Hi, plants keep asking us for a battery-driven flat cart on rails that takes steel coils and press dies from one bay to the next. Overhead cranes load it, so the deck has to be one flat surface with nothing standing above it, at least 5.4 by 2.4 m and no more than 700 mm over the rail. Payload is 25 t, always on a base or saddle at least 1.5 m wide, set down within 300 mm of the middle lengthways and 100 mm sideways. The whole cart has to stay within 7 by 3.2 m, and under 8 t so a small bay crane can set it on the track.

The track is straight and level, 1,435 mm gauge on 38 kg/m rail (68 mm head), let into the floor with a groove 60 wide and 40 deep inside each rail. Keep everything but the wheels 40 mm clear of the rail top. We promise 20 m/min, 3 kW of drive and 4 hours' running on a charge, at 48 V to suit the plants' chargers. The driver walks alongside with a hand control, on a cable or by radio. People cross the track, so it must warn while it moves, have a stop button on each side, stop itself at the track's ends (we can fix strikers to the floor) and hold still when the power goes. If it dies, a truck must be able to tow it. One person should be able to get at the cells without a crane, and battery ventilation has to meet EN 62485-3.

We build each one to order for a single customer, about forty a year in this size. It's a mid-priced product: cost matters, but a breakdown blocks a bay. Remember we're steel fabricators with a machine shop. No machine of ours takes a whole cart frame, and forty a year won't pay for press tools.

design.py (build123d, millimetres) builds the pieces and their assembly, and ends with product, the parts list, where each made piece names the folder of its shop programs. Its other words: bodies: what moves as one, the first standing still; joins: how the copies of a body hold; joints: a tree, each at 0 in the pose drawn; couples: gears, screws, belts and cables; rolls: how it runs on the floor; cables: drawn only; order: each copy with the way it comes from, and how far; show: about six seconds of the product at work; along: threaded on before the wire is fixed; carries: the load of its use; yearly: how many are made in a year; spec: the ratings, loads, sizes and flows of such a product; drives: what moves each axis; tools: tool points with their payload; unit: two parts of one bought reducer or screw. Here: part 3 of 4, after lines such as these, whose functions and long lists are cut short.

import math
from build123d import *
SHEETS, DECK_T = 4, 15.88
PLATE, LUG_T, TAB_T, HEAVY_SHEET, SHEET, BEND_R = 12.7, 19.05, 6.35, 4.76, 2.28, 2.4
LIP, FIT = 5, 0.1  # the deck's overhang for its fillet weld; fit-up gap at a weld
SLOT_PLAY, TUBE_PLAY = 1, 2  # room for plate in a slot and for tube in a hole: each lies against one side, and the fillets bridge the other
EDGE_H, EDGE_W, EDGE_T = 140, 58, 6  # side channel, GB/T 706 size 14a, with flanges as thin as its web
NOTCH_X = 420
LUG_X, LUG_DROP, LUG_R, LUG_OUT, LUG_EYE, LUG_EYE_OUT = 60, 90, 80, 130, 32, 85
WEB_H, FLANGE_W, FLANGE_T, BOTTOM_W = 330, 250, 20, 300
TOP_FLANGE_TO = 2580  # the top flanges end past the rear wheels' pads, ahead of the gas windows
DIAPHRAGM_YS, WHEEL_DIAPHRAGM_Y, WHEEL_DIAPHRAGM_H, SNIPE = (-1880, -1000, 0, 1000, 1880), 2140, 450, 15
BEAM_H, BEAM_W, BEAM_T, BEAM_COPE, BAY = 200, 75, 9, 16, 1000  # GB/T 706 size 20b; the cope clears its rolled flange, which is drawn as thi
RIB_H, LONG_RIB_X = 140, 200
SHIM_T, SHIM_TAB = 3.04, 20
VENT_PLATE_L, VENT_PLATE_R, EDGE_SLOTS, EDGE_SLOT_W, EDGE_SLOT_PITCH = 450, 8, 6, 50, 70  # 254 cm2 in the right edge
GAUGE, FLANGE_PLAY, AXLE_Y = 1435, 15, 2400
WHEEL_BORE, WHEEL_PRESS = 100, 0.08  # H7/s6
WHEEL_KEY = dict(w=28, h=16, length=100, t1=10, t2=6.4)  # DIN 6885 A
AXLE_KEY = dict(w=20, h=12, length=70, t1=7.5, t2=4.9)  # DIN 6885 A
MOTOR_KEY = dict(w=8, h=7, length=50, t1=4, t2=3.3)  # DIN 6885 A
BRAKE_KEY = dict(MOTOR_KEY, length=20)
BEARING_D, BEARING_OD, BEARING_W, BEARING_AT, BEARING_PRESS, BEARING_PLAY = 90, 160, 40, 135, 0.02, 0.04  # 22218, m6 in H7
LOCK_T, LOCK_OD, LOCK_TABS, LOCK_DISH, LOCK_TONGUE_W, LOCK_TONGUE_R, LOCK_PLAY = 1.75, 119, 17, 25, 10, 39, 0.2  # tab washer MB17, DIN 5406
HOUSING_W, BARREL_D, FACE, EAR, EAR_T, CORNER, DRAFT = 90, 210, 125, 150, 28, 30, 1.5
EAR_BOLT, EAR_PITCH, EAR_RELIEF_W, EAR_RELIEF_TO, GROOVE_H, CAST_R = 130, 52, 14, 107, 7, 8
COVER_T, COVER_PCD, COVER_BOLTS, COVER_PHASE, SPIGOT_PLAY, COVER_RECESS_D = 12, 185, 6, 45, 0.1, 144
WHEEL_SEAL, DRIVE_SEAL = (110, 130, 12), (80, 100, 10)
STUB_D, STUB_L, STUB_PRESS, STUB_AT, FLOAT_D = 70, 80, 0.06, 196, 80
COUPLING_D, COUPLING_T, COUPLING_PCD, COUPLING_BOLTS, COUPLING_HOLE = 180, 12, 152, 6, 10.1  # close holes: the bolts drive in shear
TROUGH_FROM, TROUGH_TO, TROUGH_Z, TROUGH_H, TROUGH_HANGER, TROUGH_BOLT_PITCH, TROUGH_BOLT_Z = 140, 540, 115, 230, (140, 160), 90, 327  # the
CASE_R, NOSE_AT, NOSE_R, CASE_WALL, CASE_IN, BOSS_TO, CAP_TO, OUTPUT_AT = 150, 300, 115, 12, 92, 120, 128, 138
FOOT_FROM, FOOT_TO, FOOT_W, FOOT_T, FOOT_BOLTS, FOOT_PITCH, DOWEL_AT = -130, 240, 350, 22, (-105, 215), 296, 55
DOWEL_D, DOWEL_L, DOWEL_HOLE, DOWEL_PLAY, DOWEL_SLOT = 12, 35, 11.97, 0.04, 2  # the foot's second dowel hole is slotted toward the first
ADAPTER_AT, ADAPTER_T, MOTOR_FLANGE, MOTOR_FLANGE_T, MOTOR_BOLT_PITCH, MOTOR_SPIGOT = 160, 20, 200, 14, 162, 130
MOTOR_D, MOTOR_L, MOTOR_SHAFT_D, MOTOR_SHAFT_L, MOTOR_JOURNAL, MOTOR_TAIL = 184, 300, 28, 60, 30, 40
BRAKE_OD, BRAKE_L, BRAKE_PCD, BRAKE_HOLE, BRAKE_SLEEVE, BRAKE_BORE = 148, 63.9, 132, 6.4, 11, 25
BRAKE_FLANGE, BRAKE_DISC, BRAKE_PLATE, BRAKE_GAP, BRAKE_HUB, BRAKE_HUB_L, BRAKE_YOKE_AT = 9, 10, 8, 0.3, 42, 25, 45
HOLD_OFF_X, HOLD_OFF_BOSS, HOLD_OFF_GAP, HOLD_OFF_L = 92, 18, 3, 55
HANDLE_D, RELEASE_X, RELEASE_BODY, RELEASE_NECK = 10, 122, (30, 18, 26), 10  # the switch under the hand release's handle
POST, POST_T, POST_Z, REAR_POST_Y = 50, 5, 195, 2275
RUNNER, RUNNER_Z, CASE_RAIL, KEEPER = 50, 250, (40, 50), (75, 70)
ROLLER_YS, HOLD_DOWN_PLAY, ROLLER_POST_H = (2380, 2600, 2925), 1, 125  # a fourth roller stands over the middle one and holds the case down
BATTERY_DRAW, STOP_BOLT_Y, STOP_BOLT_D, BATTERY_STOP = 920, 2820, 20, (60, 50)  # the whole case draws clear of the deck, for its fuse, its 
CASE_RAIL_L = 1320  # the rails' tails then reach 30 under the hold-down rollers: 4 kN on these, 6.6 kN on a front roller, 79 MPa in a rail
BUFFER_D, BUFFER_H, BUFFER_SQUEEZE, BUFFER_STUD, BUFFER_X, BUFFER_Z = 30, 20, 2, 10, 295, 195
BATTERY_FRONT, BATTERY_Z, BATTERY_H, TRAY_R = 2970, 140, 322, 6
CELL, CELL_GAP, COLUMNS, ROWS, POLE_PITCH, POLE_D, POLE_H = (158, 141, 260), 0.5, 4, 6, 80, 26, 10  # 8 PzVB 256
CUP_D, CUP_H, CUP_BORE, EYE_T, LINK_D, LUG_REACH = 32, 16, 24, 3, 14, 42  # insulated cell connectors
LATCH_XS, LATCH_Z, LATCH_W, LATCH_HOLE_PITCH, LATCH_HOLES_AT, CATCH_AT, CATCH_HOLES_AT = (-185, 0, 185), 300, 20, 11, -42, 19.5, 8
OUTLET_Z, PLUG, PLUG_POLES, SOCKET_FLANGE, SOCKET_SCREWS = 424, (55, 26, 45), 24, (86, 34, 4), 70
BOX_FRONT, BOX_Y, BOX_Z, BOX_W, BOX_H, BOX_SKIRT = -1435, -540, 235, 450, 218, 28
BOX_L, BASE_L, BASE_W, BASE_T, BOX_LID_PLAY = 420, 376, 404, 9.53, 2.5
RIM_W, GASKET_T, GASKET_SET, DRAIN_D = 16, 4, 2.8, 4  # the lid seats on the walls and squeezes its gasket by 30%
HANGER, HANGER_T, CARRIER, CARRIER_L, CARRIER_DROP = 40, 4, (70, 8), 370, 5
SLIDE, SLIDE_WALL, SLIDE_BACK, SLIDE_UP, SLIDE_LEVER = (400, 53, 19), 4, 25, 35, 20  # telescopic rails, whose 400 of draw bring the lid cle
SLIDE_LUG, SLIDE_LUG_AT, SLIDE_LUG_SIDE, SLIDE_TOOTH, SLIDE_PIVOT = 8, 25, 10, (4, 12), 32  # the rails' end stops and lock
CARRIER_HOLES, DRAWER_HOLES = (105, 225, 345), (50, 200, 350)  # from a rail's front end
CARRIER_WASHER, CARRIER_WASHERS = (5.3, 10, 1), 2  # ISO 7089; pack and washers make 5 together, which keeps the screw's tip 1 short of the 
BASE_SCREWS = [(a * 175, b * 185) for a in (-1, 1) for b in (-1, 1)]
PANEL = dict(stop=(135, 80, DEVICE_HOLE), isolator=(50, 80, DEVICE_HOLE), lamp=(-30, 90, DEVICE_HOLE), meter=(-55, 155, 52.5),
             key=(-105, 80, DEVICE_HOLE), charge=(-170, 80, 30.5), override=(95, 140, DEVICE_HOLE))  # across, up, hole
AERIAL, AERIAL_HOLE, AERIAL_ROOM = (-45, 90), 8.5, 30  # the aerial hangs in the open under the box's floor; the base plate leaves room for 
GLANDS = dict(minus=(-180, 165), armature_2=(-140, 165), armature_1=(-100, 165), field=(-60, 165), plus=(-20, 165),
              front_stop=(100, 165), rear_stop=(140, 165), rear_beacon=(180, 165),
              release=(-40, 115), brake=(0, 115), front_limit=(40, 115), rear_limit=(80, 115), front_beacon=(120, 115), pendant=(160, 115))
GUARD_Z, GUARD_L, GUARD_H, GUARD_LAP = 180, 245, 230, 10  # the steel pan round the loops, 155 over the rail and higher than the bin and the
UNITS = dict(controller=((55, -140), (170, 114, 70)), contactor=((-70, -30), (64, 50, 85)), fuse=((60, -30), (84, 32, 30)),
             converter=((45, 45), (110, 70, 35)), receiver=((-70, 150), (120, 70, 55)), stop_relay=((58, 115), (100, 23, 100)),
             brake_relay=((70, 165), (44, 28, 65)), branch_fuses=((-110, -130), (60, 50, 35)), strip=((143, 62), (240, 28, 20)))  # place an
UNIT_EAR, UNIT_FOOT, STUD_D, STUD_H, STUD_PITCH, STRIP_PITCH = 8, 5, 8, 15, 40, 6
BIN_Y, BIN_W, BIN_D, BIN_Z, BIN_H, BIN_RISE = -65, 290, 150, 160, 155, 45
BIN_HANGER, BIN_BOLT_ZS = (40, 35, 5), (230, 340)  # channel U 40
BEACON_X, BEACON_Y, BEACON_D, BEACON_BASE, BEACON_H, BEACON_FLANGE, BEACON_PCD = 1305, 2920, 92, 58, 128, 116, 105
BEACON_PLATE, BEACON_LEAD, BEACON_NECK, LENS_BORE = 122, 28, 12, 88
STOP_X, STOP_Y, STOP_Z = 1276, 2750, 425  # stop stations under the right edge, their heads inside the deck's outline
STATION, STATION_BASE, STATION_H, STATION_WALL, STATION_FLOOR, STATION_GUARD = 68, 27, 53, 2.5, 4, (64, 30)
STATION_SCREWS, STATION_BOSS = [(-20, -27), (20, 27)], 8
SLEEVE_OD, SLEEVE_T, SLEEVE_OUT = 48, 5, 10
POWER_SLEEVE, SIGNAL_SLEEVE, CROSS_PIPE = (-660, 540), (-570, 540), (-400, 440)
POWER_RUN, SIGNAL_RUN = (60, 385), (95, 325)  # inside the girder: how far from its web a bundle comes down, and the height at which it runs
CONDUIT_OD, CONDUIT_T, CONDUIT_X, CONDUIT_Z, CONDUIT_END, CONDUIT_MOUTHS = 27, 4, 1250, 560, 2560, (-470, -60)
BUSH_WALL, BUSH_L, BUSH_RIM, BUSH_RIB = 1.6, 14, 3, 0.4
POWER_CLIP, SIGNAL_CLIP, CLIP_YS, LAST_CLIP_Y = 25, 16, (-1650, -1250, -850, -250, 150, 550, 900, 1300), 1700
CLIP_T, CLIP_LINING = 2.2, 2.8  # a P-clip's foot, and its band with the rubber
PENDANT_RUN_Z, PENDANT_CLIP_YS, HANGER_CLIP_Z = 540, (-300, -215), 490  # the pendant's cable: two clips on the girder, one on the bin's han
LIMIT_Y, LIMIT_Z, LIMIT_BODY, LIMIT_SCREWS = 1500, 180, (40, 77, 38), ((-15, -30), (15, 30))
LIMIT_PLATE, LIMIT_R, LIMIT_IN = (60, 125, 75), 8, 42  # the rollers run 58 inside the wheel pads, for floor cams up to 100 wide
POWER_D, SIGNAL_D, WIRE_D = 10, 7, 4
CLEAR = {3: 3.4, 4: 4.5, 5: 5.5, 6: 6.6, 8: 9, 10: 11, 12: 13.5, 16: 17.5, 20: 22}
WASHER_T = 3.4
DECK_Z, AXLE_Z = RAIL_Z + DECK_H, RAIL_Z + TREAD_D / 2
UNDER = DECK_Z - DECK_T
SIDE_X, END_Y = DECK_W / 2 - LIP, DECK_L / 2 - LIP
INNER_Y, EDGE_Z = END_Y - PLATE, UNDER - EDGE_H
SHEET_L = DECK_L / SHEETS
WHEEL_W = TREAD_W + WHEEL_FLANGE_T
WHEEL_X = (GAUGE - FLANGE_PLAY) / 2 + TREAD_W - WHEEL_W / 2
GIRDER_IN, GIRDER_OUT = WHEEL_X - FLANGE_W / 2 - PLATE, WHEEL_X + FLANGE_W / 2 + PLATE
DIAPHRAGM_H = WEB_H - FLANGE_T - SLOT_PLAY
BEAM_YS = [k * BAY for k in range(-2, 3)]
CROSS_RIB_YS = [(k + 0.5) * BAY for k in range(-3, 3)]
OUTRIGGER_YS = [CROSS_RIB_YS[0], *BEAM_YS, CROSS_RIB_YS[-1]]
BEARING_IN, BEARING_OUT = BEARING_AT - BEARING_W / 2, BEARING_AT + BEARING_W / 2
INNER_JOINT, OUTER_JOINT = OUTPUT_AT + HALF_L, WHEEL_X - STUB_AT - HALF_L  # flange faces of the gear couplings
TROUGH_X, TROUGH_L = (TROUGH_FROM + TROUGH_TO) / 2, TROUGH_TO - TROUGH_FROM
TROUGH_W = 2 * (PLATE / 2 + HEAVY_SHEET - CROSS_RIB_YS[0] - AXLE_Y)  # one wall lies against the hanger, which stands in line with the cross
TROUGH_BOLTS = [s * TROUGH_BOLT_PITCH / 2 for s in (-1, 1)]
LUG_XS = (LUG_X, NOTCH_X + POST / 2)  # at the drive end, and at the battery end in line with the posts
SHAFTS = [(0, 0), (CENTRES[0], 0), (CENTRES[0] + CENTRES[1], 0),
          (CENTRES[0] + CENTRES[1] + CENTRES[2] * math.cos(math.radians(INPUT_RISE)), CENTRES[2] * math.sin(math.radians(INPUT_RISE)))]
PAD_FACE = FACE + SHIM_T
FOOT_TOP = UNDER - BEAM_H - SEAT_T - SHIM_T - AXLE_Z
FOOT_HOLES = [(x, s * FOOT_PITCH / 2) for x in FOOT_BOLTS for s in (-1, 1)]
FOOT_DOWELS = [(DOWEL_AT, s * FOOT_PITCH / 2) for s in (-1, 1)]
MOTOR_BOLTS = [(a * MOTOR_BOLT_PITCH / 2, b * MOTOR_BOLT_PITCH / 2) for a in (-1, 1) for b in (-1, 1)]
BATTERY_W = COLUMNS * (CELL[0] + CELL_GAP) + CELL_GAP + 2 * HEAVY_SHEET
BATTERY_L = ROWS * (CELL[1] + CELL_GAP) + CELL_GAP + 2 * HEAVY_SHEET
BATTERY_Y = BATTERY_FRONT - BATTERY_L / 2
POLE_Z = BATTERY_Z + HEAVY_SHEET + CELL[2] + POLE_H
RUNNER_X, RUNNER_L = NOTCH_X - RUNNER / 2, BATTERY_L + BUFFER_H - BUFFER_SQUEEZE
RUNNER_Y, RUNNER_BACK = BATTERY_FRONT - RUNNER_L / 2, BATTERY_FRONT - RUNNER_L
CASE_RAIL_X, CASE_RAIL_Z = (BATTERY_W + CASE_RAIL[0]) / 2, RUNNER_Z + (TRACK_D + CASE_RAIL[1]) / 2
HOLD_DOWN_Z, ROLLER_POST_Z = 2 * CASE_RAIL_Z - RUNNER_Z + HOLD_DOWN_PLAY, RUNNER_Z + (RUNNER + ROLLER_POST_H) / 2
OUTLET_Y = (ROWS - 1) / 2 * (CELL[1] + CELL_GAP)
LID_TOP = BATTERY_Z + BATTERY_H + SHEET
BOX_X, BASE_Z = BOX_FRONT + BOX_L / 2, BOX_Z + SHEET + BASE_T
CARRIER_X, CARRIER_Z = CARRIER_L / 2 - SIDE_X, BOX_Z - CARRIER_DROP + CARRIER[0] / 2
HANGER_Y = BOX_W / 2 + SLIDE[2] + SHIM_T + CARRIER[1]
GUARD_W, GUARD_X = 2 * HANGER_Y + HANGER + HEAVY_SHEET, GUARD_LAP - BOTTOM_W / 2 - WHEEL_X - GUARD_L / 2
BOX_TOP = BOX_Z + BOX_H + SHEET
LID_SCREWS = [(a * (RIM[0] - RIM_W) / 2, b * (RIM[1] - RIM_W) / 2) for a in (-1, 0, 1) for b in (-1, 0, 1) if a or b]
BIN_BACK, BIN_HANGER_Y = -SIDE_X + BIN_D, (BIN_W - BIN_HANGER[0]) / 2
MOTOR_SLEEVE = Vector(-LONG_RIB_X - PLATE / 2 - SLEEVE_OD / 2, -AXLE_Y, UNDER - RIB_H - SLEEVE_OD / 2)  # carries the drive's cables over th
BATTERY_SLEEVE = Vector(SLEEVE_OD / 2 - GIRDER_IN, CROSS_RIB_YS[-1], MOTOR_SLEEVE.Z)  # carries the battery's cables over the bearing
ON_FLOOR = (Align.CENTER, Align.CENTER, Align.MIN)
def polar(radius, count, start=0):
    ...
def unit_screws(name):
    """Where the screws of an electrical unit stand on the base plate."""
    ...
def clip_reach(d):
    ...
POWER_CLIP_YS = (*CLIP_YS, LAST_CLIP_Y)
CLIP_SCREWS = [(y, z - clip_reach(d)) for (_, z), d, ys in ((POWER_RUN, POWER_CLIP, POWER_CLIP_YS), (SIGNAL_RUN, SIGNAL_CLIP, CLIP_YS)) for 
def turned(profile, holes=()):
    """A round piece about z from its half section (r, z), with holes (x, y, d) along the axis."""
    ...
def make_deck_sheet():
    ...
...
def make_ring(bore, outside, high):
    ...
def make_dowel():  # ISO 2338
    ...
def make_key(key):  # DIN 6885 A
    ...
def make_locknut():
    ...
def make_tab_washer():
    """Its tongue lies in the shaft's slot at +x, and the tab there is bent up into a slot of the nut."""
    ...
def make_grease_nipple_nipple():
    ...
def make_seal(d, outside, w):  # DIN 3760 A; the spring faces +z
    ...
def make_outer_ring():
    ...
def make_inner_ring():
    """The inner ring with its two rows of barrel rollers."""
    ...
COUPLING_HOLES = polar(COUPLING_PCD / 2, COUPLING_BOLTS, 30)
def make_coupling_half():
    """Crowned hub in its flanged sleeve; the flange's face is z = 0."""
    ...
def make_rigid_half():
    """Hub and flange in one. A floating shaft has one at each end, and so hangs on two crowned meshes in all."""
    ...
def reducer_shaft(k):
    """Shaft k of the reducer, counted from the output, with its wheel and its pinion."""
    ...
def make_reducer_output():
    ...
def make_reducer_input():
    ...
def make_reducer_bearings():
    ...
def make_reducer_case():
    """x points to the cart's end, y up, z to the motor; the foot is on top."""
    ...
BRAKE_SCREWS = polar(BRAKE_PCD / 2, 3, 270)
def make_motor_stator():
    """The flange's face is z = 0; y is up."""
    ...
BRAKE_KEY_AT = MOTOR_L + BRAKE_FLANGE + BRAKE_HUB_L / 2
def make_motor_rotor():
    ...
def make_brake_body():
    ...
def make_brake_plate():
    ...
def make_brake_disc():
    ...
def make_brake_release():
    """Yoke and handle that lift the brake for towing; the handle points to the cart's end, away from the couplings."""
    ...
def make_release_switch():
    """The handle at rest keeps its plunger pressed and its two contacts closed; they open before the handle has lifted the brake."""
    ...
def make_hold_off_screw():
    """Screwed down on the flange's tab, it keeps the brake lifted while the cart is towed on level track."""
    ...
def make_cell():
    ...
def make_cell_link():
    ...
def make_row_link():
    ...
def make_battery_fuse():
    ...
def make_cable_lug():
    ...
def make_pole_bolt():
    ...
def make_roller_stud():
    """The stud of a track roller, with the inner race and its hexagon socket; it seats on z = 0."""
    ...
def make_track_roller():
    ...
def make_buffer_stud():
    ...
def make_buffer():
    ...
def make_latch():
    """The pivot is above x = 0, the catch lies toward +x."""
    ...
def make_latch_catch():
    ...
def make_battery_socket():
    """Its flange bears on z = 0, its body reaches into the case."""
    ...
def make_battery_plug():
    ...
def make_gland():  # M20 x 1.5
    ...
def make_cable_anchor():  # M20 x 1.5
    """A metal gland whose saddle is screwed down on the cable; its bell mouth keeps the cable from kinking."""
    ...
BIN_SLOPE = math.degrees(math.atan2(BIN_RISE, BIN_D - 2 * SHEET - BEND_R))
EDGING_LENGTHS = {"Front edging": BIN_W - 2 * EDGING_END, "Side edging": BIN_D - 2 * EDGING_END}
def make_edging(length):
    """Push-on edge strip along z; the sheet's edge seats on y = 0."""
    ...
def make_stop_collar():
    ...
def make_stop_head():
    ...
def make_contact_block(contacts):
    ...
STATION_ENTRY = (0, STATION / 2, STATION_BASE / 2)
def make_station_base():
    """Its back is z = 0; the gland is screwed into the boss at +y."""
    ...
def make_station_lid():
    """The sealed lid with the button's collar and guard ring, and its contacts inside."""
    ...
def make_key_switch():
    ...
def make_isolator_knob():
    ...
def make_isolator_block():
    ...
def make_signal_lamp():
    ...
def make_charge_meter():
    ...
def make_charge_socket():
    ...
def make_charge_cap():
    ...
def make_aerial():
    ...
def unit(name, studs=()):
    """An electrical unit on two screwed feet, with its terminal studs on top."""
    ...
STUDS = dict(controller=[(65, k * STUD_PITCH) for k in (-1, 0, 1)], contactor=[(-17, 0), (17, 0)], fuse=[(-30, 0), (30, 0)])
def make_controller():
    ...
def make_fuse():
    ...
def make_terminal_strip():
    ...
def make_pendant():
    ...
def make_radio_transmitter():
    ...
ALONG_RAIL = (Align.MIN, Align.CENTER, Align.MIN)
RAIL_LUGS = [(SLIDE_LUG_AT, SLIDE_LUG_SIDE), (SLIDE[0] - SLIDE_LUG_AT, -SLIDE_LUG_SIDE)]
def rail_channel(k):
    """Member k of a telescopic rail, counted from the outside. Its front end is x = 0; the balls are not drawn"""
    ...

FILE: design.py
def make_fixed_rail():
    """Screwed on at z = 0; it has a stop lug, and a window for the lever's tooth."""
    with BuildPart() as rail:
        add(rail_channel(0))
        with Locations((*RAIL_LUGS[0], SLIDE_WALL)):
            Box(SLIDE_LUG, SLIDE_LUG, SLIDE_WALL - 0.5, align=ON_FLOOR)
        with Locations((SLIDE_TOOTH[0], 0)):
            Box(SLIDE_TOOTH[1] - SLIDE_TOOTH[0], SLIDE_LUG + SLOT_PLAY, SLIDE_WALL, align=ALONG_RAIL, mode=Mode.SUBTRACT)
        with Locations(*[(at, 0) for at in CARRIER_HOLES]):
            Hole(5 / 2)
    return rail.part


def make_middle_rail():
    """The lugs of the other two members run in its slots, half of the draw in each."""
    run = SLIDE[0] / 2
    with BuildPart() as rail:
        add(rail_channel(1))
        with BuildSketch():
            with Locations(*[(x + s * run / 2, y) for (x, y), s in zip(RAIL_LUGS, (1, -1))]):
                Rectangle(run + SLIDE_LUG, SLIDE_LUG + SLOT_PLAY)
            Rectangle(2 * (SLIDE_TOOTH[1] + SLOT_PLAY), SLIDE_LUG + SLOT_PLAY)
        extrude(amount=2 * SLIDE_WALL, mode=Mode.SUBTRACT)
    return rail.part


LEVER_PIN = Plane((SLIDE_PIVOT, 0, 2.75 * SLIDE_WALL), z_dir=(0, 1, 0))


def make_drawer_rail():
    """The box lies on its far face."""
    length, high, thick = SLIDE
    with BuildPart() as rail:
        with Locations((0, 0, 2 * SLIDE_WALL)):
            Box(length, high - 4 * SLIDE_WALL, thick - 2 * SLIDE_WALL, align=ALONG_RAIL)
            Box(SLIDE_PIVOT + 6, SLIDE_LUG + SLOT_PLAY, thick, align=ALONG_RAIL, mode=Mode.SUBTRACT)
            with Locations(RAIL_LUGS[1]):
                Box(SLIDE_LUG, SLIDE_LUG, SLIDE_WALL - 0.5, align=(Align.CENTER, Align.CENTER, Align.MAX))
        with Locations(LEVER_PIN):
            Cylinder(3 / 2, high, mode=Mode.SUBTRACT)
        with Locations(*[(at, 0) for at in DRAWER_HOLES]):
            Hole(5 / 2)
    return rail.part


def make_rail_lever():
    (front, rear), low, top = SLIDE_TOOTH, 2 * SLIDE_WALL + 0.5, 3.5 * SLIDE_WALL - 0.5
    with BuildPart() as lever:
        with BuildSketch(Plane.XZ):
            Polygon((-SLIDE_LEVER, top), (-SLIDE_LEVER, low), (front, low), (front, SLIDE_WALL / 2), (front + 2, SLIDE_WALL / 2), (rear, SLIDE_WALL + 1), (rear, low),
                    (SLIDE_PIVOT + 4, low), (SLIDE_PIVOT + 4, top), align=None)
        extrude(amount=SLIDE_LUG / 2, both=True)
        with Locations(LEVER_PIN):
            Cylinder(3 / 2, 3 * SLIDE_LUG)
    return lever.part


LENS_SEAT = [(LENS_BORE / 2 - 2, BEACON_BASE), (LENS_BORE / 2 - 2, BEACON_BASE + 3), (LENS_BORE / 2, BEACON_BASE + 3)]  # the lens locks behind this collar


def make_beacon_base():
    with BuildPart() as base:
        add(turned([(0, 0), (BEACON_FLANGE / 2, 0), (BEACON_FLANGE / 2, 4), (BEACON_D / 2, 4), (BEACON_D / 2, BEACON_BASE), *LENS_SEAT,
                    (LENS_BORE / 2, BEACON_BASE + 8), (16, BEACON_BASE + 8), (16, BEACON_H - 25), (0, BEACON_H - 25)]))
        with Locations(*BEACON_SCREWS):
            Hole(CLEAR[4] / 2)
        with Locations((BEACON_LEAD, 0)):  # the cable's gland, through the plate
            Cylinder(BEACON_NECK / 2, BEACON_NECK, align=(Align.CENTER, Align.CENTER, Align.MAX))
    return base.part


def make_beacon_lens():
    with BuildPart() as lens:
        with Locations((0, 0, BEACON_BASE)):
            Cylinder(BEACON_D / 2 + 1, BEACON_H - BEACON_BASE, align=ON_FLOOR)
        fillet(lens.edges().group_by(Axis.Z)[-1], 28)
        offset(amount=(LENS_BORE - BEACON_D) / 2 - 1, openings=lens.faces().sort_by(Axis.Z)[0])
        add(turned([*LENS_SEAT, (BEACON_D / 2, BEACON_BASE + 3), (BEACON_D / 2, BEACON_BASE)]))
    return lens.part


def make_limit_switch():  # EN 50041
    w, h, high = LIMIT_BODY
    with BuildPart() as switch:
        Box(w, h, high, align=ON_FLOOR)
        with Locations((0, -h / 2 - 15, 2)):
            Box(w - 6, 30, high - 4, align=ON_FLOOR)
        with Locations(Plane((0, h / 2, high / 2), z_dir=(0, 1, 0))):
            add(hexagon(22, 0, 18))
        with Locations(*LIMIT_SCREWS):
            Hole(CLEAR[5] / 2)
    return switch.part


def make_limit_lever():
    _, h, high = LIMIT_BODY
    with BuildPart() as lever:
        with Locations((0, -h / 2 - 18, high - 2)):
            Cylinder(6, 8, align=ON_FLOOR)
        with BuildSketch(Plane.XY.offset(high + 4)):
            with Locations((0, -h / 2 - 36)):
                SlotCenterToCenter(36, 14, rotation=90)
        extrude(amount=5)
        with Locations((0, -h / 2 - 54, high + 9)):
            Cylinder(9, 8, align=ON_FLOOR)
    return lever.part


def make_bush(outside, wall):
    """Soft push-in bush that keeps the cables off a tube's cut edge; two ribs grip the bore."""
    r, bore = outside / 2, outside / 2 - wall
    ribs = [p for z in (-10, -6) for p in ((bore, z), (bore + BUSH_RIB, z + 2), (bore, z + 2.2))]
    with BuildPart() as bush:
        add(turned([(bore - BUSH_WALL, -BUSH_L), (bore - 0.5, -BUSH_L), (bore, 2 - BUSH_L), *ribs, (bore, 0), (r, 0), (r, BUSH_RIM), (bore - BUSH_WALL, BUSH_RIM)]))
        fillet(bush.edges().group_by(Axis.Z)[-1], BUSH_RIM / 2)
    return bush.part


def make_clip(d):
    """P-clip: the bundle runs along y, the screw is at +x."""
    r = d / 2 + CLIP_LINING
    with BuildPart() as clip:
        with BuildSketch(Plane.XZ):
            with Locations((0, r)):
                Circle(r)
            Rectangle(clip_reach(d) + 7.5, CLIP_T, align=Align.MIN)
            with Locations((0, r)):
                Circle(d / 2, mode=Mode.SUBTRACT)
        extrude(amount=7.5, both=True)
        with Locations((clip_reach(d), 0)):
            Cylinder(3.2, 2 * CLIP_T, mode=Mode.SUBTRACT)
    return clip.part


# ======== Where the copies stand

X, Y, Z = Vector(1, 0, 0), Vector(0, 1, 0), Vector(0, 0, 1)
BOTH = (-1, 1)
CORNERS = [(s, e) for e in BOTH for s in BOTH]  # left and right at the drive end, then at the battery end
FLIP = Rot(180, 0, 0)


def place(origin, x=X, y=Z):
    """The piece's x and y point along the given ways."""
    return Plane(origin, x_dir=x, z_dir=x.cross(y)).location


def aimed(origin, z, x=None):
    return Plane(origin, x_dir=x, z_dir=z).location


def key_place(shaft, key, d, z):
    return shaft * aimed((d / 2 - key["t1"], 0, z), X, Z)


def web_x(s, k):
    """Middle of the inner (k = -1) or outer (k = 1) web of the girder on side s."""
    return s * (WHEEL_X + k * (FLANGE_W + PLATE) / 2)


HUBS = [aimed((s * WHEEL_X, e * AXLE_Y, AXLE_Z), s * X, Z) for s, e in CORNERS]
SEATS = [(s, e, k, Vector(s * (WHEEL_X + k * BEARING_AT), e * AXLE_Y, AXLE_Z)) for s, e in CORNERS for k in BOTH]
GIRDER_ENDS = [place((web_x(s, k), 0, UNDER), e * Y) for s, e, k, _ in SEATS]
NUT_SEATS = [h * aimed((0, 0, k * BEARING_OUT), k * Z, X) for h in HUBS for k in BOTH]
HOUSINGS = [place(at, -e * Y) for s, e, k, at in SEATS]
NEAR_COVERS, FAR_COVERS = ([aimed(at + X * (d * s * k * HOUSING_W / 2), -d * s * k * X, Z - e * Y) for s, e, k, at in SEATS] for d in BOTH)
INNER_HOUSINGS = range(0, len(SEATS), 2)
DRIVE_COVERS = (0, 2)  # the inner housings of the driven wheels
EAR_SEATS = [h * aimed(way * (FACE - EAR_T) - other * EAR_BOLT + Z * (s * EAR_PITCH / 2), -way) for h in HOUSINGS for way, other in ((Y, X), (X, Y)) for s in BOTH]
TOP_PADS, SIDE_PADS = ([h * aimed(way * PAD_FACE, -way, other.cross(-way)) for h in HOUSINGS] for way, other in ((Y, X), (X, Y)))
JOINTS = [aimed((s * x, -AXLE_Y, AXLE_Z), d * s * X, Z) for s in BOTH for x, d in ((OUTER_JOINT, -1), (INNER_JOINT, 1))]  # z points to the floating shaft
FLOATS = [aimed((s * (INNER_JOINT + OUTER_JOINT) / 2, -AXLE_Y, AXLE_Z), X, Z) for s in BOTH]
GEARBOX = place((0, -AXLE_Y, AXLE_Z), -Y)
MOTOR = GEARBOX * Pos(*SHAFTS[3], ADAPTER_AT)
BRAKE = MOTOR * Pos(0, 0, MOTOR_L)
RELEASE_SWITCH = BRAKE * Pos(RELEASE_X, 0, BRAKE_FLANGE)
FOOT_SEATS = [GEARBOX * aimed((x, FOOT_TOP - FOOT_T, z), -Y) for x, z in FOOT_HOLES]
CELL_XS = [(i - (COLUMNS - 1) / 2) * (CELL[0] + CELL_GAP) for i in range(COLUMNS)]
CELL_YS = [BATTERY_Y + (j - (ROWS - 1) / 2) * (CELL[1] + CELL_GAP) for j in range(ROWS)]
LINKS = [Location((x, (a + b) / 2, POLE_Z), (0, 0, 90)) for x in CELL_XS for a, b in zip(CELL_YS, CELL_YS[1:])]
LUGS = [Location((x, CELL_YS[0] - POLE_PITCH / 2, POLE_Z), (0, 0, a)) for x, a in ((CELL_XS[0], 45), (CELL_XS[-1], 150))]
SOCKET = aimed((-BATTERY_W / 2, BATTERY_Y + OUTLET_Y, OUTLET_Z), -X, Y)

LATCHES = [aimed((x, BATTERY_FRONT + HEAVY_SHEET, LATCH_Z), Y, Z) for x in LATCH_XS]
ROLLER_SEATS = [aimed((s * (NOTCH_X - RUNNER), y, z), -s * X) for s in BOTH for y, z in (*[(y, RUNNER_Z) for y in ROLLER_YS], (ROLLER_YS[1], HOLD_DOWN_Z))]
BUFFERS = [aimed((s * BUFFER_X, RUNNER_BACK, BUFFER_Z), Y) for s in BOTH]
BOX = Pos(BOX_X, BOX_Y, BOX_Z)
RAILS = [aimed((BOX_FRONT + SLIDE_BACK, BOX_Y + s * (BOX_W / 2 + SLIDE[2]), BOX_Z + SLIDE_UP), -s * Y, X) for s in BOTH]
CARRIER_SEATS = [aimed((x, BOX_Y + s * HANGER_Y, BOX_Z + SLIDE_UP), s * Y) for s in BOTH for x in CARRIER_SCREWS]
DEVICES = {name: aimed((BOX_FRONT, BOX_Y + y, BOX_Z + z), -X, Y) for name, (y, z, _) in PANEL.items()}
INLETS = {name: aimed((BOX_FRONT + BOX_L, BOX_Y + y, BOX_Z + z), X, Y) for name, (y, z) in GLANDS.items()}
AERIAL_SEAT = BOX * Pos(*AERIAL) * FLIP
MOUNTS = {name: Location((BOX_X + x, BOX_Y + y, BASE_Z), (0, 0, 90 * (name == "strip"))) for name, ((x, y), _) in UNITS.items()}
STATIONS = [aimed((STOP_X, e * STOP_Y, STOP_Z), X, e * Z) for e in BOTH]
STATION_GLANDS = [p * aimed(STATION_ENTRY, Y, X) for p in STATIONS]
BEACONS = [aimed((s * BEACON_X, s * BEACON_Y, EDGE_Z - HEAVY_SHEET), -Z, -s * X) for s in BOTH]
LIMIT_X = BOTTOM_W / 2 + LIMIT_IN - WHEEL_X
LIMITS = [place((LIMIT_X, e * LIMIT_Y, LIMIT_Z), Y) for e in BOTH]
BIN = place((BIN_BACK, BIN_Y, BIN_Z + (BIN_H + BIN_RISE) / 2), -Y)
BIN_HANGERS = [place((BIN_BACK, BIN_Y + s * BIN_HANGER_Y, (UNDER + BIN_Z) / 2), -Y, X) for s in BOTH]
ANCHOR = BIN * Pos(ANCHOR_HOLE)
PENDANT_CLIPS = [*[aimed((-GIRDER_OUT, y, PENDANT_RUN_Z), -X, -Z) for y in PENDANT_CLIP_YS],
                 aimed((BIN_HANGERS[0] * Pos(BIN_HANGER_TAP[0])).position, Y, -X) * Pos(-clip_reach(SIGNAL_D), 0)]
PENDANT_AT, TRANSMITTER_AT = (Location((x - SIDE_X, BIN_Y + 35, BIN_Z + SHEET), (0, 0, 90)) for x in (42, 112))


def behind(device, wall=SHEET):
    """The place of a device's nut."""
    return device * Pos(0, 0, -wall) * FLIP


PLACES = {
    "Deck sheet": [Pos(0, (k - (SHEETS - 1) / 2) * SHEET_L, DECK_Z - DECK_T / 2) for k in range(SHEETS)],
    "Drive end plate": [place((0, PLATE / 2 - END_Y, UNDER))],
    "Battery end plate": [place((0, END_Y - PLATE / 2, UNDER))],
    "Left channel": [place((-SIDE_X, 0, UNDER - EDGE_H / 2), Z, X)],
    "Right channel": [place((SIDE_X, -VENT_PLATE_L / 2, UNDER - EDGE_H / 2), Z, -X)],
    "Vent plate": [place((SIDE_X, INNER_Y - VENT_PLATE_L / 2, UNDER - EDGE_H / 2), -Y)],
    "Tow lug": [place((s * x, e * END_Y, UNDER - LUG_DROP), e * Y) for e, x in zip(BOTH, LUG_XS) for s in BOTH],
    "Lug gusset": [place((s * (x + LUG_T / 2), e * END_Y, UNDER - LUG_DROP), s * X, e * Y) for e, x in zip(BOTH, LUG_XS) for s in BOTH],
    "Top flange": [place((s * WHEEL_X, (TOP_FLANGE_TO - INNER_Y) / 2, UNDER - FLANGE_T / 2)) for s in BOTH],
    "Bottom flange": [place((s * WHEEL_X, 0, UNDER - WEB_H - FLANGE_T / 2)) for s in BOTH],
    "Diaphragm": [place((s * WHEEL_X, y, UNDER - FLANGE_T - DIAPHRAGM_H / 2)) for s in BOTH for y in DIAPHRAGM_YS],
    "Wheel diaphragm": [place((s * WHEEL_X, e * WHEEL_DIAPHRAGM_Y, UNDER - FLANGE_T)) for s in BOTH for e in BOTH],
    "Harness web": [place((web_x(-1, -1), 0, UNDER), Y)],
    "Left web": [place((web_x(-1, 1), 0, UNDER), Y)],
    "Right web": [place((web_x(1, k), 0, UNDER), Y) for k in BOTH],
    "End web": GIRDER_ENDS[:-2],
    "Vent web": GIRDER_ENDS[-2:],
    "Wheel pad": TOP_PADS,
    "Side pad": SIDE_PADS,
    "Cross beam": [place((0, y - BEAM_T / 2, UNDER - BEAM_H / 2), Z, Y) for y in BEAM_YS],
    "Cross rib": [place((0, y, UNDER)) for y in CROSS_RIB_YS],
    "Long rib": [place((s * LONG_RIB_X, y, UNDER), Y) for y in BEAM_YS[:-1] for s in BOTH],
    "End rib": [place((s * LONG_RIB_X, BEAM_YS[-1], UNDER), Y) for s in BOTH],
    "Seat rib": [place((s * LONG_RIB_X, BEAM_YS[0], UNDER), -Y) for s in BOTH],
    "Outrigger": [place((0, y, UNDER), s * X) for s in BOTH for y in OUTRIGGER_YS],
    "Side rib": [place((0, y, UNDER), s * X) for s in BOTH for y in CROSS_RIB_YS[1:-1]],
    "Reducer seat": [aimed((0, -AXLE_Y, UNDER - BEAM_H), -Z, -Y)],
    "Guard hanger": [place((s * TROUGH_X, CROSS_RIB_YS[0], UNDER - RIB_H)) for s in BOTH],
    "Cable sleeve": [*[aimed((-WHEEL_X, y, z), X) for y, z in (POWER_SLEEVE, SIGNAL_SLEEVE)], aimed(MOTOR_SLEEVE, Y), aimed(BATTERY_SLEEVE, Y)],
    "Cross pipe": [aimed((0, *CROSS_PIPE), X)],
    "Front conduit": [place((s * CONDUIT_X, (CONDUIT_MOUTHS[0] - CONDUIT_END) / 2, CONDUIT_Z)) for s in BOTH],
    "Rear conduit": [place((CONDUIT_X, (CONDUIT_MOUTHS[1] + CONDUIT_END) / 2, CONDUIT_Z))],
    "Battery post": [Pos(s * (NOTCH_X + POST / 2), y, (UNDER + POST_Z) / 2) for s in BOTH for y in (REAR_POST_Y, INNER_Y - POST / 2)],
    "Battery runner": [place((s * RUNNER_X, RUNNER_Y, RUNNER_Z)) for s in BOTH],
    "Roller post": [Pos(s * RUNNER_X, ROLLER_YS[1], ROLLER_POST_Z) for s in BOTH],
    "Runner cap": [place((s * RUNNER_X, RUNNER_BACK - PLATE / 2, RUNNER_Z), s * X) for s in BOTH],
    "Outer hanger": [Pos(LIP + HANGER / 2 - SIDE_X, BOX_Y + s * (HANGER_Y + HANGER / 2), (EDGE_Z + BOX_Z - CARRIER_DROP) / 2) for s in BOTH],
    "Inner hanger": [Pos(CARRIER_L - HANGER / 2 - SIDE_X, BOX_Y + s * (HANGER_Y + HANGER / 2), (UNDER + BOX_Z - CARRIER_DROP) / 2) for s in BOTH],
    "Box slide": [place((CARRIER_X, BOX_Y + s * (HANGER_Y - CARRIER[1] / 2), CARRIER_Z), Z, -Y) for s in BOTH],
    "Loop guard": [Pos(GUARD_X, BOX_Y, GUARD_Z)],
    "Bin hanger": BIN_HANGERS,
    "Beacon plate": [b * Pos(0, 0, -HEAVY_SHEET / 2) for b in BEACONS],
    "Limit plate": [place((LIMIT_X, e * LIMIT_Y, LIMIT_PLATE_Z), -Y) for e in BOTH],
    "Stop plate": [aimed((STOP_X - PLATE / 2, e * STOP_Y, STOP_Z), X, Z) for e in BOTH],
    "Top shim": [p * Pos(0, 0, SHIM_T / 2) for p in TOP_PADS],
    "Side shim": [p * Pos(0, 0, SHIM_T / 2) for p in SIDE_PADS],
    "Wheel": HUBS,
    "Driven shaft": HUBS[:2],
    "Idle shaft": HUBS[2:],
    "Wheel key": [key_place(h, WHEEL_KEY, WHEEL_BORE, 0) for h in HUBS],
    "Spacer": [h * Pos(0, 0, WHEEL_W / 2) for h in HUBS],
    "Housing": HOUSINGS,
    "Outer ring": HOUSINGS,
    "Inner ring": HOUSINGS,
    "Locating ring": [aimed(SEATS[n][3] + way * BEARING_W / 2, way) for n in INNER_HOUSINGS for way in (SEATS[n][0] * X, -SEATS[n][0] * X)],
    "Tab washer": NUT_SEATS,
    "Locknut": [p * Pos(0, 0, LOCK_T) for p in NUT_SEATS],
    "Seal cover": NEAR_COVERS,
    "Wheel seal": [c * Pos(0, 0, SEAL_FLOOR + WHEEL_SEAL[2]) * FLIP for c in NEAR_COVERS],  # the lips point outward, so that old grease can leave
    "Drive cover": [FAR_COVERS[k] for k in DRIVE_COVERS],
    "Drive seal": [FAR_COVERS[k] * Pos(0, 0, SEAL_FLOOR + DRIVE_SEAL[2]) * FLIP for k in DRIVE_COVERS],
    "End cover": [c for k, c in enumerate(FAR_COVERS) if k not in DRIVE_COVERS],
    "Cover bolt": [c * Pos(x, y, -COVER_T) * FLIP for c in [*NEAR_COVERS, *FAR_COVERS] for x, y in polar(COVER_PCD / 2, COVER_BOLTS)],
    "Grease nipple": [h * aimed((-BARREL_D / 2, 0, 0), -X) for h in HOUSINGS],
    "Housing washer": EAR_SEATS,
    "Housing bolt": [p * Pos(0, 0, WASHER_T) for p in EAR_SEATS],
    "Transmission shaft": FLOATS,
    "Coupling half": [j * FLIP for j in JOINTS],
    "Rigid half": JOINTS,
    "Axle key": [*[key_place(h, AXLE_KEY, STUB_D, -STUB_KEY_AT) for h in HUBS[:2]],
                 *[key_place(aimed((0, -AXLE_Y, AXLE_Z), X, Z), AXLE_KEY, STUB_D, s * (OUTPUT_AT + STUB_L / 2)) for s in BOTH],
                 *[key_place(f, AXLE_KEY, STUB_D, s * FLOAT_KEY_AT) for f in FLOATS for s in BOTH]],
    "Coupling bolt": [j * Pos(x, y, COUPLING_T) for j in JOINTS for x, y in COUPLING_HOLES],
    "Coupling nut": [j * Pos(x, y, -COUPLING_T) * FLIP for j in JOINTS for x, y in COUPLING_HOLES],
    "Coupling guard": [Pos(s * TROUGH_X, -AXLE_Y, TROUGH_Z) for s in BOTH],
    "Guard bolt": [aimed((s * TROUGH_X + x, -AXLE_Y - TROUGH_W / 2, TROUGH_BOLT_Z), -Y) for s in BOTH for x in TROUGH_BOLTS],
    "Reducer case": [GEARBOX],
    "Reducer bearings": [GEARBOX],
    "Reducer output shaft": [GEARBOX],
    "Reducer third shaft": [GEARBOX * Pos(*SHAFTS[1])],
    "Reducer second shaft": [GEARBOX * Pos(*SHAFTS[2])],
    "Reducer input shaft": [GEARBOX * Pos(*SHAFTS[3])],
    "Foot shim": [GEARBOX * aimed((0, FOOT_TOP + SHIM_T / 2, z), Y, X) for _, z in FOOT_DOWELS],
    "Foot dowel": [GEARBOX * aimed((x, FOOT_TOP + (SHIM_T - DOWEL_L) / 2, z), Y) for x, z in FOOT_DOWELS],
    "Foot washer": FOOT_SEATS,
    "Foot bolt": [p * Pos(0, 0, WASHER_T) for p in FOOT_SEATS],
    "Motor stator": [MOTOR],
    "Motor rotor": [MOTOR],
    "Motor key": [key_place(MOTOR, MOTOR_KEY, MOTOR_SHAFT_D, -MOTOR_SHAFT_L / 2 - 2)],
    "Motor bolt": [MOTOR * Pos(x, y, MOTOR_FLANGE_T) for x, y in MOTOR_BOLTS],
    "Brake key": [key_place(MOTOR, BRAKE_KEY, BRAKE_BORE, BRAKE_KEY_AT)],
    "Brake body": [BRAKE],
    "Brake plate": [BRAKE],
    "Brake disc": [BRAKE],
    "Brake release": [BRAKE],
    "Release switch": [RELEASE_SWITCH],
    "Hold-off screw": [BRAKE * Pos(HOLD_OFF_X, 0, BRAKE_FLANGE + HOLD_OFF_GAP + HOLD_OFF_L)],
    "Brake screw": [BRAKE * Pos(x, y, BRAKE_L) for x, y in BRAKE_SCREWS],
    "Battery tray": [Pos(0, BATTERY_Y, BATTERY_Z)],
    "Battery front": [place((0, BATTERY_FRONT - HEAVY_SHEET / 2, BATTERY_Z))],
    "Battery back": [place((0, BATTERY_FRONT - BATTERY_L + HEAVY_SHEET / 2, BATTERY_Z))],
    "Battery rail": [place((s * CASE_RAIL_X, BATTERY_FRONT - CASE_RAIL_L / 2, CASE_RAIL_Z)) for s in BOTH],
    "Battery stop": [place((s * (BATTERY_W + LUG_T) / 2, STOP_BOLT_Y - (STOP_BOLT_D + BATTERY_STOP[0]) / 2 - BATTERY_DRAW, CASE_RAIL_Z - (CASE_RAIL[1] + BATTERY_STOP[1]) / 2), Y) for s in BOTH],
    "Battery lid": [place((0, BATTERY_Y, LID_TOP), -X, Y)],
    "Cell": [Location((x, y, BATTERY_Z + HEAVY_SHEET), (0, 0, 180 * (i % 2))) for i, x in enumerate(CELL_XS) for y in CELL_YS],  # every other column is turned, plus to minus
    "Battery fuse": LINKS[:1],
    "Cell link": LINKS[1:],
    "Row link": [Pos((CELL_XS[i] + CELL_XS[i + 1]) / 2, CELL_YS[0] - POLE_PITCH / 2 if i % 2 else CELL_YS[-1] + POLE_PITCH / 2, POLE_Z) for i in range(COLUMNS - 1)],
    "Cable lug": LUGS,
    "Pole bolt": [Pos(x, y + s * POLE_PITCH / 2, POLE_Z + EYE_T) for x in CELL_XS for y in CELL_YS for s in BOTH],
    "Latch packer": [p * Pos(0, 0, -HEAVY_SHEET / 2) for p in LATCHES],
    "Latch": LATCHES,
    "Latch catch": [p * Pos(CATCH_AT, 0) for p in LATCHES],
    "Latch screw": [p * Pos(LATCH_HOLES_AT, s * LATCH_HOLE_PITCH / 2, 1) for p in LATCHES for s in BOTH],
    "Catch screw": [p * Pos(CATCH_AT + CATCH_HOLES_AT, s * LATCH_HOLE_PITCH / 2, 1) for p in LATCHES for s in BOTH],
    "Catch nut": [p * Pos(CATCH_AT + CATCH_HOLES_AT, s * LATCH_HOLE_PITCH / 2, -SHEET) * FLIP for p in LATCHES for s in BOTH],
    "Roller stud": ROLLER_SEATS,
    "Track roller": ROLLER_SEATS,
    "Buffer stud": BUFFERS,
    "Buffer": BUFFERS,
    "Stop bolt": [aimed((s * NOTCH_X, STOP_BOLT_Y, RUNNER_Z), s * X) for s in BOTH],
    "Battery keeper": [place((s * RUNNER_X, BATTERY_FRONT + PLATE / 2, RUNNER_Z), s * X) for s in BOTH],
    "Keeper bolt": [aimed((s * RUNNER_X, BATTERY_FRONT + PLATE, RUNNER_Z), Y) for s in BOTH],
    "Battery socket": [SOCKET],
    "Battery plug": [SOCKET],
    "Socket screw": [SOCKET * Pos(s * SOCKET_SCREWS / 2, 0, SOCKET_FLANGE[2]) for s in BOTH],
    "Box shell": [BOX],
    "Lid frame": [BOX * Pos(0, 0, BOX_H - GASKET_SET - TAB_T / 2)],
    "Lid gasket": [BOX * Pos(0, 0, BOX_H - GASKET_SET + GASKET_T / 2)],
    "Box panel": [place((BOX_FRONT + SHEET / 2, BOX_Y, BOX_Z), Y)],
    "Box back": [place((BOX_FRONT + BOX_L - SHEET / 2, BOX_Y, BOX_Z), Y)],
    "Box lid": [place((BOX_X, BOX_Y, BOX_TOP), X, -Y)],
    "Base plate": [Pos(BOX_X, BOX_Y, BASE_Z - BASE_T / 2)],
    "Lid screw": [Pos(BOX_X + x, BOX_Y + y, BOX_TOP) for x, y in LID_SCREWS],
    "Base screw": [BOX * Pos(x, y) * FLIP for x, y in BASE_SCREWS],
    "Fixed rail": RAILS,
    "Middle rail": RAILS,
    "Drawer rail": RAILS,
    "Rail lever": RAILS,
    "Drawer screw": [behind(BOX * aimed(at, Y * at[1])) for at in DRAWER_SCREWS],
    "Rail shim": [place((p * Pos(0, 0, -CARRIER[1] - SHIM_T / 2)).position) for p in CARRIER_SEATS],
    "Carrier washer": [p * Pos(0, 0, k * CARRIER_WASHER[2]) for k in range(CARRIER_WASHERS) for p in CARRIER_SEATS],
    "Carrier screw": [p * Pos(0, 0, CARRIER_WASHERS * CARRIER_WASHER[2]) for p in CARRIER_SEATS],
    "Motor controller": [MOUNTS["controller"]],
    "Line contactor": [MOUNTS["contactor"]],
    "Main fuse": [MOUNTS["fuse"]],
    "Branch fuses": [MOUNTS["branch_fuses"]],
    "Converter": [MOUNTS["converter"]],
    "Radio receiver": [MOUNTS["receiver"]],
    "Safety relay": [MOUNTS["stop_relay"]],
    "Relay": [MOUNTS["brake_relay"]],
    "Terminal strip": [MOUNTS["strip"]],
    "Unit screw": [Pos(BOX_X + x, BOX_Y + y, BASE_Z + UNIT_FOOT) for name in UNITS for x, y in unit_screws(name)],
    "Stop collar": [DEVICES["stop"]],
    "Stop head": [DEVICES["stop"]],
    "Stop contacts": [DEVICES["stop"]],
    "Station base": STATIONS,
    "Station lid": STATIONS,
    "Station head": [p * Pos(0, 0, STATION_H) for p in STATIONS],
    "Station screw": [p * Pos(x, y, STATION_FLOOR) for p in STATIONS for x, y in STATION_SCREWS],
    "Key switch": [DEVICES["key"]],
    "Key contacts": [DEVICES["key"]],
    "Override key": [DEVICES["override"]],
    "Override contacts": [DEVICES["override"]],
    "Isolator knob": [DEVICES["isolator"]],
    "Isolator contacts": [DEVICES["isolator"]],
    "Signal lamp": [DEVICES["lamp"]],
    "Panel nut": [behind(DEVICES[name]) for name in ("stop", "key", "isolator", "lamp", "override")],
    "Charge meter": [DEVICES["meter"]],
    "Meter nut": [behind(DEVICES["meter"])],
    "Charge socket": [DEVICES["charge"]],
    "Charge cap": [DEVICES["charge"]],
    "Charge socket nut": [behind(DEVICES["charge"])],
    "Aerial": [AERIAL_SEAT],
    "Aerial nut": [behind(AERIAL_SEAT)],
    "Gland": [*STATION_GLANDS, *[INLETS[name] for name in GLANDS]],
    "Gland nut": [behind(INLETS[name]) for name in GLANDS],
    "Bin back": [BIN],
    "Bin front": [place((-SIDE_X, BIN_Y, BIN_Z + (BIN_H + SHEET) / 2), Y)],
    "Bin nut": [BIN * Pos(at) for at in BIN_NUTS],
    "Bin bolt": [behind(BIN * Pos(at), SHEET + BIN_HANGER[2]) for at in BIN_NUTS],
    "Cable anchor": [ANCHOR],
    "Anchor nut": [behind(ANCHOR)],
    "Front edging": [place((SHEET / 2 - SIDE_X, BIN_Y, BIN_Z + BIN_H))],
    "Side edging": [Location(((BEND_R + BIN_D) / 2 - SIDE_X, BIN_Y + s * (BIN_W - SHEET) / 2, BIN_Z + BIN_H + BIN_RISE / 2), (0, -BIN_SLOPE, 0)) * place((0, 0, 0), Y) for s in BOTH],
    "Pendant": [PENDANT_AT],
    "Radio transmitter": [TRANSMITTER_AT],
    "Beacon base": BEACONS,
    "Beacon lens": BEACONS,
    "Beacon screw": [b * Pos(x, y, 4) for b in BEACONS for x, y in BEACON_SCREWS],
    "Limit switch": LIMITS,
    "Limit lever": LIMITS,
    "Limit screw": [p * Pos(x, y, LIMIT_BODY[2]) for p in LIMITS for x, y in LIMIT_SCREWS],
    "Power clip": [aimed((-GIRDER_IN, y, POWER_RUN[1]), X, -Z) for y in POWER_CLIP_YS],
    "Signal clip": [aimed((-GIRDER_IN, y, SIGNAL_RUN[1]), X, -Z) for y in CLIP_YS],
    "Pendant clip": PENDANT_CLIPS,
    "Clip screw": [aimed((CLIP_T - GIRDER_IN, y, z), X) for y, z in CLIP_SCREWS],
    "Pendant clip screw": [p * Pos(clip_reach(SIGNAL_D), 0, CLIP_T) for p in PENDANT_CLIPS],
}
BUSHED = {"Sleeve bush": ("Cable sleeve", "Cross pipe"), "Conduit bush": ("Front conduit", "Rear conduit")}
PLACES.update({bush: [at * aimed((0, 0, s * TUBE_LENGTHS[tube] / 2), s * Z) for tube in tubes for at in PLACES[tube] for s in BOTH] for bush, tubes in BUSHED.items()})


def copies(name, piece):
    return [at * piece for at in PLACES[name]]


if __name__ == "__main__":
    assembly = Compound(children=[
        *copies("Deck sheet", make_deck_sheet()),  # Deck sheet
        *copies("Drive end plate", make_drive_end_plate()),  # Drive end plate
        *copies("Battery end plate", make_battery_end_plate()),  # Battery end plate
        *copies("Left channel", make_left_channel()),  # Left channel
        *copies("Right channel", make_right_channel()),  # Right channel
        *copies("Vent plate", make_vent_plate()),  # Vent plate
        *copies("Tow lug", make_tow_lug()),  # Tow lug
        *copies("Lug gusset", make_lug_gusset()),  # Lug gusset
        *copies("Top flange", make_top_flange()),  # Top flange
        *copies("Bottom flange", make_bottom_flange()),  # Bottom flange
        *copies("Diaphragm", make_diaphragm()),  # Diaphragm
        *copies("Wheel diaphragm", make_wheel_diaphragm()),  # Wheel diaphragm
        *copies("Harness web", make_harness_web()),  # Harness web
        *copies("Left web", make_left_web()),  # Left web
        *copies("Right web", make_right_web()),  # Right web
        *copies("End web", make_end_web()),  # End web
        *copies("Vent web", make_vent_web()),  # Vent web
        *copies("Wheel pad", make_wheel_pad()),  # Wheel pad
        *copies("Side pad", make_side_pad()),  # Side pad
        *copies("Cross beam", make_cross_beam()),  # Cross beam
        *copies("Cross rib", make_cross_rib()),  # Cross rib
        *copies("Long rib", make_long_rib()),  # Long rib
        *copies("End rib", make_end_rib()),  # End rib
        *copies("Seat rib", make_seat_rib()),  # Seat rib
        *copies("Outrigger", make_outrigger()),  # Outrigger
        *copies("Side rib", make_side_rib()),  # Side rib
        *copies("Reducer seat", make_reducer_seat()),  # Reducer seat
        *copies("Guard hanger", make_guard_hanger()),  # Guard hanger
        *copies("Cable sleeve", make_cable_sleeve()),  # Cable sleeve
        *copies("Cross pipe", make_cross_pipe()),  # Cross pipe
        *copies("Front conduit", make_front_conduit()),  # Front conduit
        *copies("Rear conduit", make_rear_conduit()),  # Rear conduit
        *copies("Battery post", make_battery_post()),  # Battery post
        *copies("Battery runner", make_battery_runner()),  # Battery runner
        *copies("Roller post", make_roller_post()),  # Roller post
        *copies("Runner cap", make_runner_cap()),  # Runner cap
        *copies("Outer hanger", make_outer_hanger()),  # Outer hanger
        *copies("Inner hanger", make_inner_hanger()),  # Inner hanger
        *copies("Box slide", make_box_slide()),  # Box slide
        *copies("Loop guard", make_loop_guard()),  # Loop guard
        *copies("Bin hanger", make_bin_hanger()),  # Bin hanger
        *copies("Beacon plate", make_beacon_plate()),  # Beacon plate
        *copies("Limit plate", make_limit_plate()),  # Limit plate
        *copies("Stop plate", make_stop_plate()),  # Stop plate
        *copies("Top shim", make_top_shim()),  # Top shim
        *copies("Side shim", make_side_shim()),  # Side shim
        *copies("Wheel", make_wheel()),  # Wheel
        *copies("Driven shaft", make_driven_shaft()),  # Driven shaft
        *copies("Idle shaft", make_idle_shaft()),  # Idle shaft
        *copies("Wheel key", make_key(WHEEL_KEY)),  # Wheel key
        *copies("Spacer", make_spacer()),  # Spacer
        *copies("Housing", make_housing()),  # Housing
        *copies("Outer ring", make_outer_ring()),  # Outer ring
        *copies("Inner ring", make_inner_ring()),  # Inner ring

        *copies("Locating ring", make_locating_ring()),  # Locating ring
        *copies("Tab washer", make_tab_washer()),  # Tab washer
        *copies("Locknut", make_locknut()),  # Locknut
        *copies("Seal cover", make_seal_cover()),  # Seal cover
        *copies("Wheel seal", make_seal(*WHEEL_SEAL)),  # Wheel seal
        *copies("Drive cover", make_drive_cover()),  # Drive cover
        *copies("Drive seal", make_seal(*DRIVE_SEAL)),  # Drive seal
        *copies("End cover", make_end_cover()),  # End cover
        *copies("Cover bolt", make_bolt(10, 30)),  # Cover bolt
        *copies("Grease nipple", make_grease_nipple_nipple()),  # Grease nipple
        *copies("Housing washer", make_ring(21.4, 30.7, WASHER_T)),  # Housing washer
        *copies("Housing bolt", make_bolt(20, 60)),  # Housing bolt
        *copies("Transmission shaft", make_transmission_shaft()),  # Transmission shaft
        *copies("Coupling half", make_coupling_half()),  # Coupling half
        *copies("Rigid half", make_rigid_half()),  # Rigid half
        *copies("Axle key", make_key(AXLE_KEY)),  # Axle key
        *copies("Coupling bolt", make_bolt(10, 40)),  # Coupling bolt
        *copies("Coupling nut", make_nylon_nut()),  # Coupling nut
        *copies("Coupling guard", make_coupling_guard()),  # Coupling guard
        *copies("Guard bolt", make_bolt(8, 16)),  # Guard bolt
        *copies("Reducer case", make_reducer_case()),  # Reducer case
        *copies("Reducer bearings", make_reducer_bearings()),  # Reducer bearings
        *copies("Reducer output shaft", make_reducer_output()),  # Reducer output shaft
        *copies("Reducer third shaft", reducer_shaft(1)),  # Reducer third shaft
        *copies("Reducer second shaft", reducer_shaft(2)),  # Reducer second shaft
        *copies("Reducer input shaft", make_reducer_input()),  # Reducer input shaft
        *copies("Foot shim", make_foot_shim()),  # Foot shim
        *copies("Foot dowel", make_dowel()),  # Foot dowel
        *copies("Foot washer", make_ring(17, 25.4, WASHER_T)),  # Foot washer
        *copies("Foot bolt", make_bolt(16, 45)),  # Foot bolt
        *copies("Motor stator", make_motor_stator()),  # Motor stator
        *copies("Motor rotor", make_motor_rotor()),  # Motor rotor
        *copies("Motor key", make_key(MOTOR_KEY)),  # Motor key
        *copies("Motor bolt", make_bolt(12, 30)),  # Motor bolt
        *copies("Brake key", make_key(BRAKE_KEY)),  # Brake key
        *copies("Brake body", make_brake_body()),  # Brake body
        *copies("Brake plate", make_brake_plate()),  # Brake plate
        *copies("Brake disc", make_brake_disc()),  # Brake disc
        *copies("Brake release", make_brake_release()),  # Brake release
        *copies("Release switch", make_release_switch()),  # Release switch
        *copies("Hold-off screw", make_hold_off_screw()),  # Hold-off screw
        *copies("Brake screw", make_cap_screw(6, 75)),  # Brake screw
        *copies("Battery tray", make_battery_tray()),  # Battery tray
        *copies("Battery front", make_battery_front()),  # Battery front
        *copies("Battery back", make_battery_back()),  # Battery back
        *copies("Battery rail", make_battery_rail()),  # Battery rail
        *copies("Battery stop", make_battery_stop()),  # Battery stop
        *copies("Battery lid", make_battery_lid()),  # Battery lid
        *copies("Cell", make_cell()),  # Cell
        *copies("Battery fuse", make_battery_fuse()),  # Battery fuse
        *copies("Cell link", make_cell_link()),  # Cell link
        *copies("Row link", make_row_link()),  # Row link
        *copies("Cable lug", make_cable_lug()),  # Cable lug
        *copies("Pole bolt", make_pole_bolt()),  # Pole bolt
        *copies("Latch packer", make_latch_packer()),  # Latch packer
        *copies("Latch", make_latch()),  # Latch
        *copies("Latch catch", make_latch_catch()),  # Latch catch
        *copies("Latch screw", make_pan_screw(3, 10)),  # Latch screw
        *copies("Catch screw", make_pan_screw(3, 5)),  # Catch screw
        *copies("Catch nut", make_clinch_nut(3)),  # Catch nut
        *copies("Roller stud", make_roller_stud()),  # Roller stud
        *copies("Track roller", make_track_roller()),  # Track roller
        *copies("Buffer stud", make_buffer_stud()),  # Buffer stud
        *copies("Buffer", make_buffer()),  # Buffer
        *copies("Stop bolt", make_bolt(STOP_BOLT_D, 90)),  # Stop bolt
        *copies("Battery keeper", make_battery_keeper()),  # Battery keeper
        *copies("Keeper bolt", make_bolt(10, 30)),  # Keeper bolt
        *copies("Battery socket", make_battery_socket()),  # Battery socket
        *copies("Battery plug", make_battery_plug()),  # Battery plug
        *copies("Socket screw", make_cap_screw(5, 10)),  # Socket screw
        *copies("Box shell", make_box_shell()),  # Box shell
        *copies("Lid frame", make_lid_frame()),  # Lid frame
        *copies("Lid gasket", make_lid_gasket()),  # Lid gasket
        *copies("Box panel", make_box_panel()),  # Box panel
        *copies("Box back", make_box_back()),  # Box back
        *copies("Box lid", make_box_lid()),  # Box lid
        *copies("Base plate", make_base_plate()),  # Base plate
        *copies("Lid screw", make_pan_screw(5, 12)),  # Lid screw
        *copies("Base screw", make_pan_screw(5, 8)),  # Base screw
        *copies("Fixed rail", make_fixed_rail()),  # Fixed rail
        *copies("Middle rail", make_middle_rail()),  # Middle rail
        *copies("Drawer rail", make_drawer_rail()),  # Drawer rail
        *copies("Rail lever", make_rail_lever()),  # Rail lever
        *copies("Drawer screw", make_cap_screw(5, 10)),  # Drawer screw
        *copies("Rail shim", make_rail_shim()),  # Rail shim
        *copies("Carrier washer", make_ring(*CARRIER_WASHER)),  # Carrier washer
        *copies("Carrier screw", make_cap_screw(5, 16)),  # Carrier screw
        *copies("Motor controller", make_controller()),  # Motor controller
        *copies("Line contactor", unit("contactor", STUDS["contactor"])),  # Line contactor
        *copies("Main fuse", make_fuse()),  # Main fuse
        *copies("Branch fuses", unit("branch_fuses")),  # Branch fuses
        *copies("Converter", unit("converter")),  # Converter
        *copies("Radio receiver", unit("receiver")),  # Radio receiver
        *copies("Safety relay", unit("stop_relay")),  # Safety relay
        *copies("Relay", unit("brake_relay")),  # Relay
        *copies("Terminal strip", make_terminal_strip()),  # Terminal strip
        *copies("Unit screw", make_cap_screw(5, 12)),  # Unit screw
        *copies("Stop collar", make_stop_collar()),  # Stop collar
        *copies("Stop head", make_stop_head()),  # Stop head
        *copies("Stop contacts", make_contact_block(2)),  # Stop contacts
        *copies("Station base", make_station_base()),  # Station base
        *copies("Station lid", make_station_lid()),  # Station lid
        *copies("Station head", make_stop_head()),  # Station head
        *copies("Station screw", make_pan_screw(4, 12)),  # Station screw
        *copies("Key switch", make_key_switch()),  # Key switch
        *copies("Key contacts", make_contact_block(3)),  # Key contacts
        *copies("Override key", make_key_switch()),  # Override key
        *copies("Override contacts", make_contact_block(3)),  # Override contacts
        *copies("Isolator knob", make_isolator_knob()),  # Isolator knob
        *copies("Isolator contacts", make_isolator_block()),  # Isolator contacts
        *copies("Signal lamp", make_signal_lamp()),  # Signal lamp
        *copies("Panel nut", make_ring(22, 29, 6)),  # Panel nut
        *copies("Charge meter", make_charge_meter()),  # Charge meter
        *copies("Meter nut", make_ring(52, 62, 6)),  # Meter nut
        *copies("Charge socket", make_charge_socket()),  # Charge socket
        *copies("Charge cap", make_charge_cap()),  # Charge cap
        *copies("Charge socket nut", make_ring(30, 38, 6)),  # Charge socket nut
        *copies("Aerial", make_aerial()),  # Aerial
        *copies("Aerial nut", make_nut(8, 13, 4)),  # Aerial nut
        *copies("Gland", make_gland()),  # Gland
        *copies("Gland nut", make_nut(20, 26, 6)),  # Gland nut
        *copies("Bin back", make_bin_back()),  # Bin back
        *copies("Bin front", make_bin_front()),  # Bin front
        *copies("Bin nut", make_clinch_nut(6)),  # Bin nut
        *copies("Bin bolt", make_bolt(6, 12)),  # Bin bolt
        *copies("Cable anchor", make_cable_anchor()),  # Cable anchor
        *copies("Anchor nut", make_nut(20, 24, 4)),  # Anchor nut
        *copies("Front edging", make_edging(EDGING_LENGTHS["Front edging"])),  # Front edging
        *copies("Side edging", make_edging(EDGING_LENGTHS["Side edging"])),  # Side edging
        *copies("Pendant", make_pendant()),  # Pendant
        *copies("Radio transmitter", make_radio_transmitter()),  # Radio transmitter
        *copies("Beacon base", make_beacon_base()),  # Beacon base
        *copies("Beacon lens", make_beacon_lens()),  # Beacon lens
        *copies("Beacon screw", make_pan_screw(4, 8)),  # Beacon screw
        *copies("Limit switch", make_limit_switch()),  # Limit switch
        *copies("Limit lever", make_limit_lever()),  # Limit lever
        *copies("Limit screw", make_cap_screw(5, 45)),  # Limit screw
        *copies("Power clip", make_clip(POWER_CLIP)),  # Power clip
        *copies("Signal clip", make_clip(SIGNAL_CLIP)),  # Signal clip
        *copies("Pendant clip", make_clip(SIGNAL_D)),  # Pendant clip
        *copies("Clip screw", make_cap_screw(6, 12)),  # Clip screw
        *copies("Pendant clip screw", make_cap_screw(6, 10)),  # Pendant clip screw
        *copies("Sleeve bush", make_bush(SLEEVE_OD, SLEEVE_T)),  # Sleeve bush
        *copies("Conduit bush", make_bush(CONDUIT_OD, CONDUIT_T)),  # Conduit bush
    ])


# ======== The product

def every(*names):
    return [f"{name}-{k + 1}" for name in names for k in range(len(PLACES[name]))]
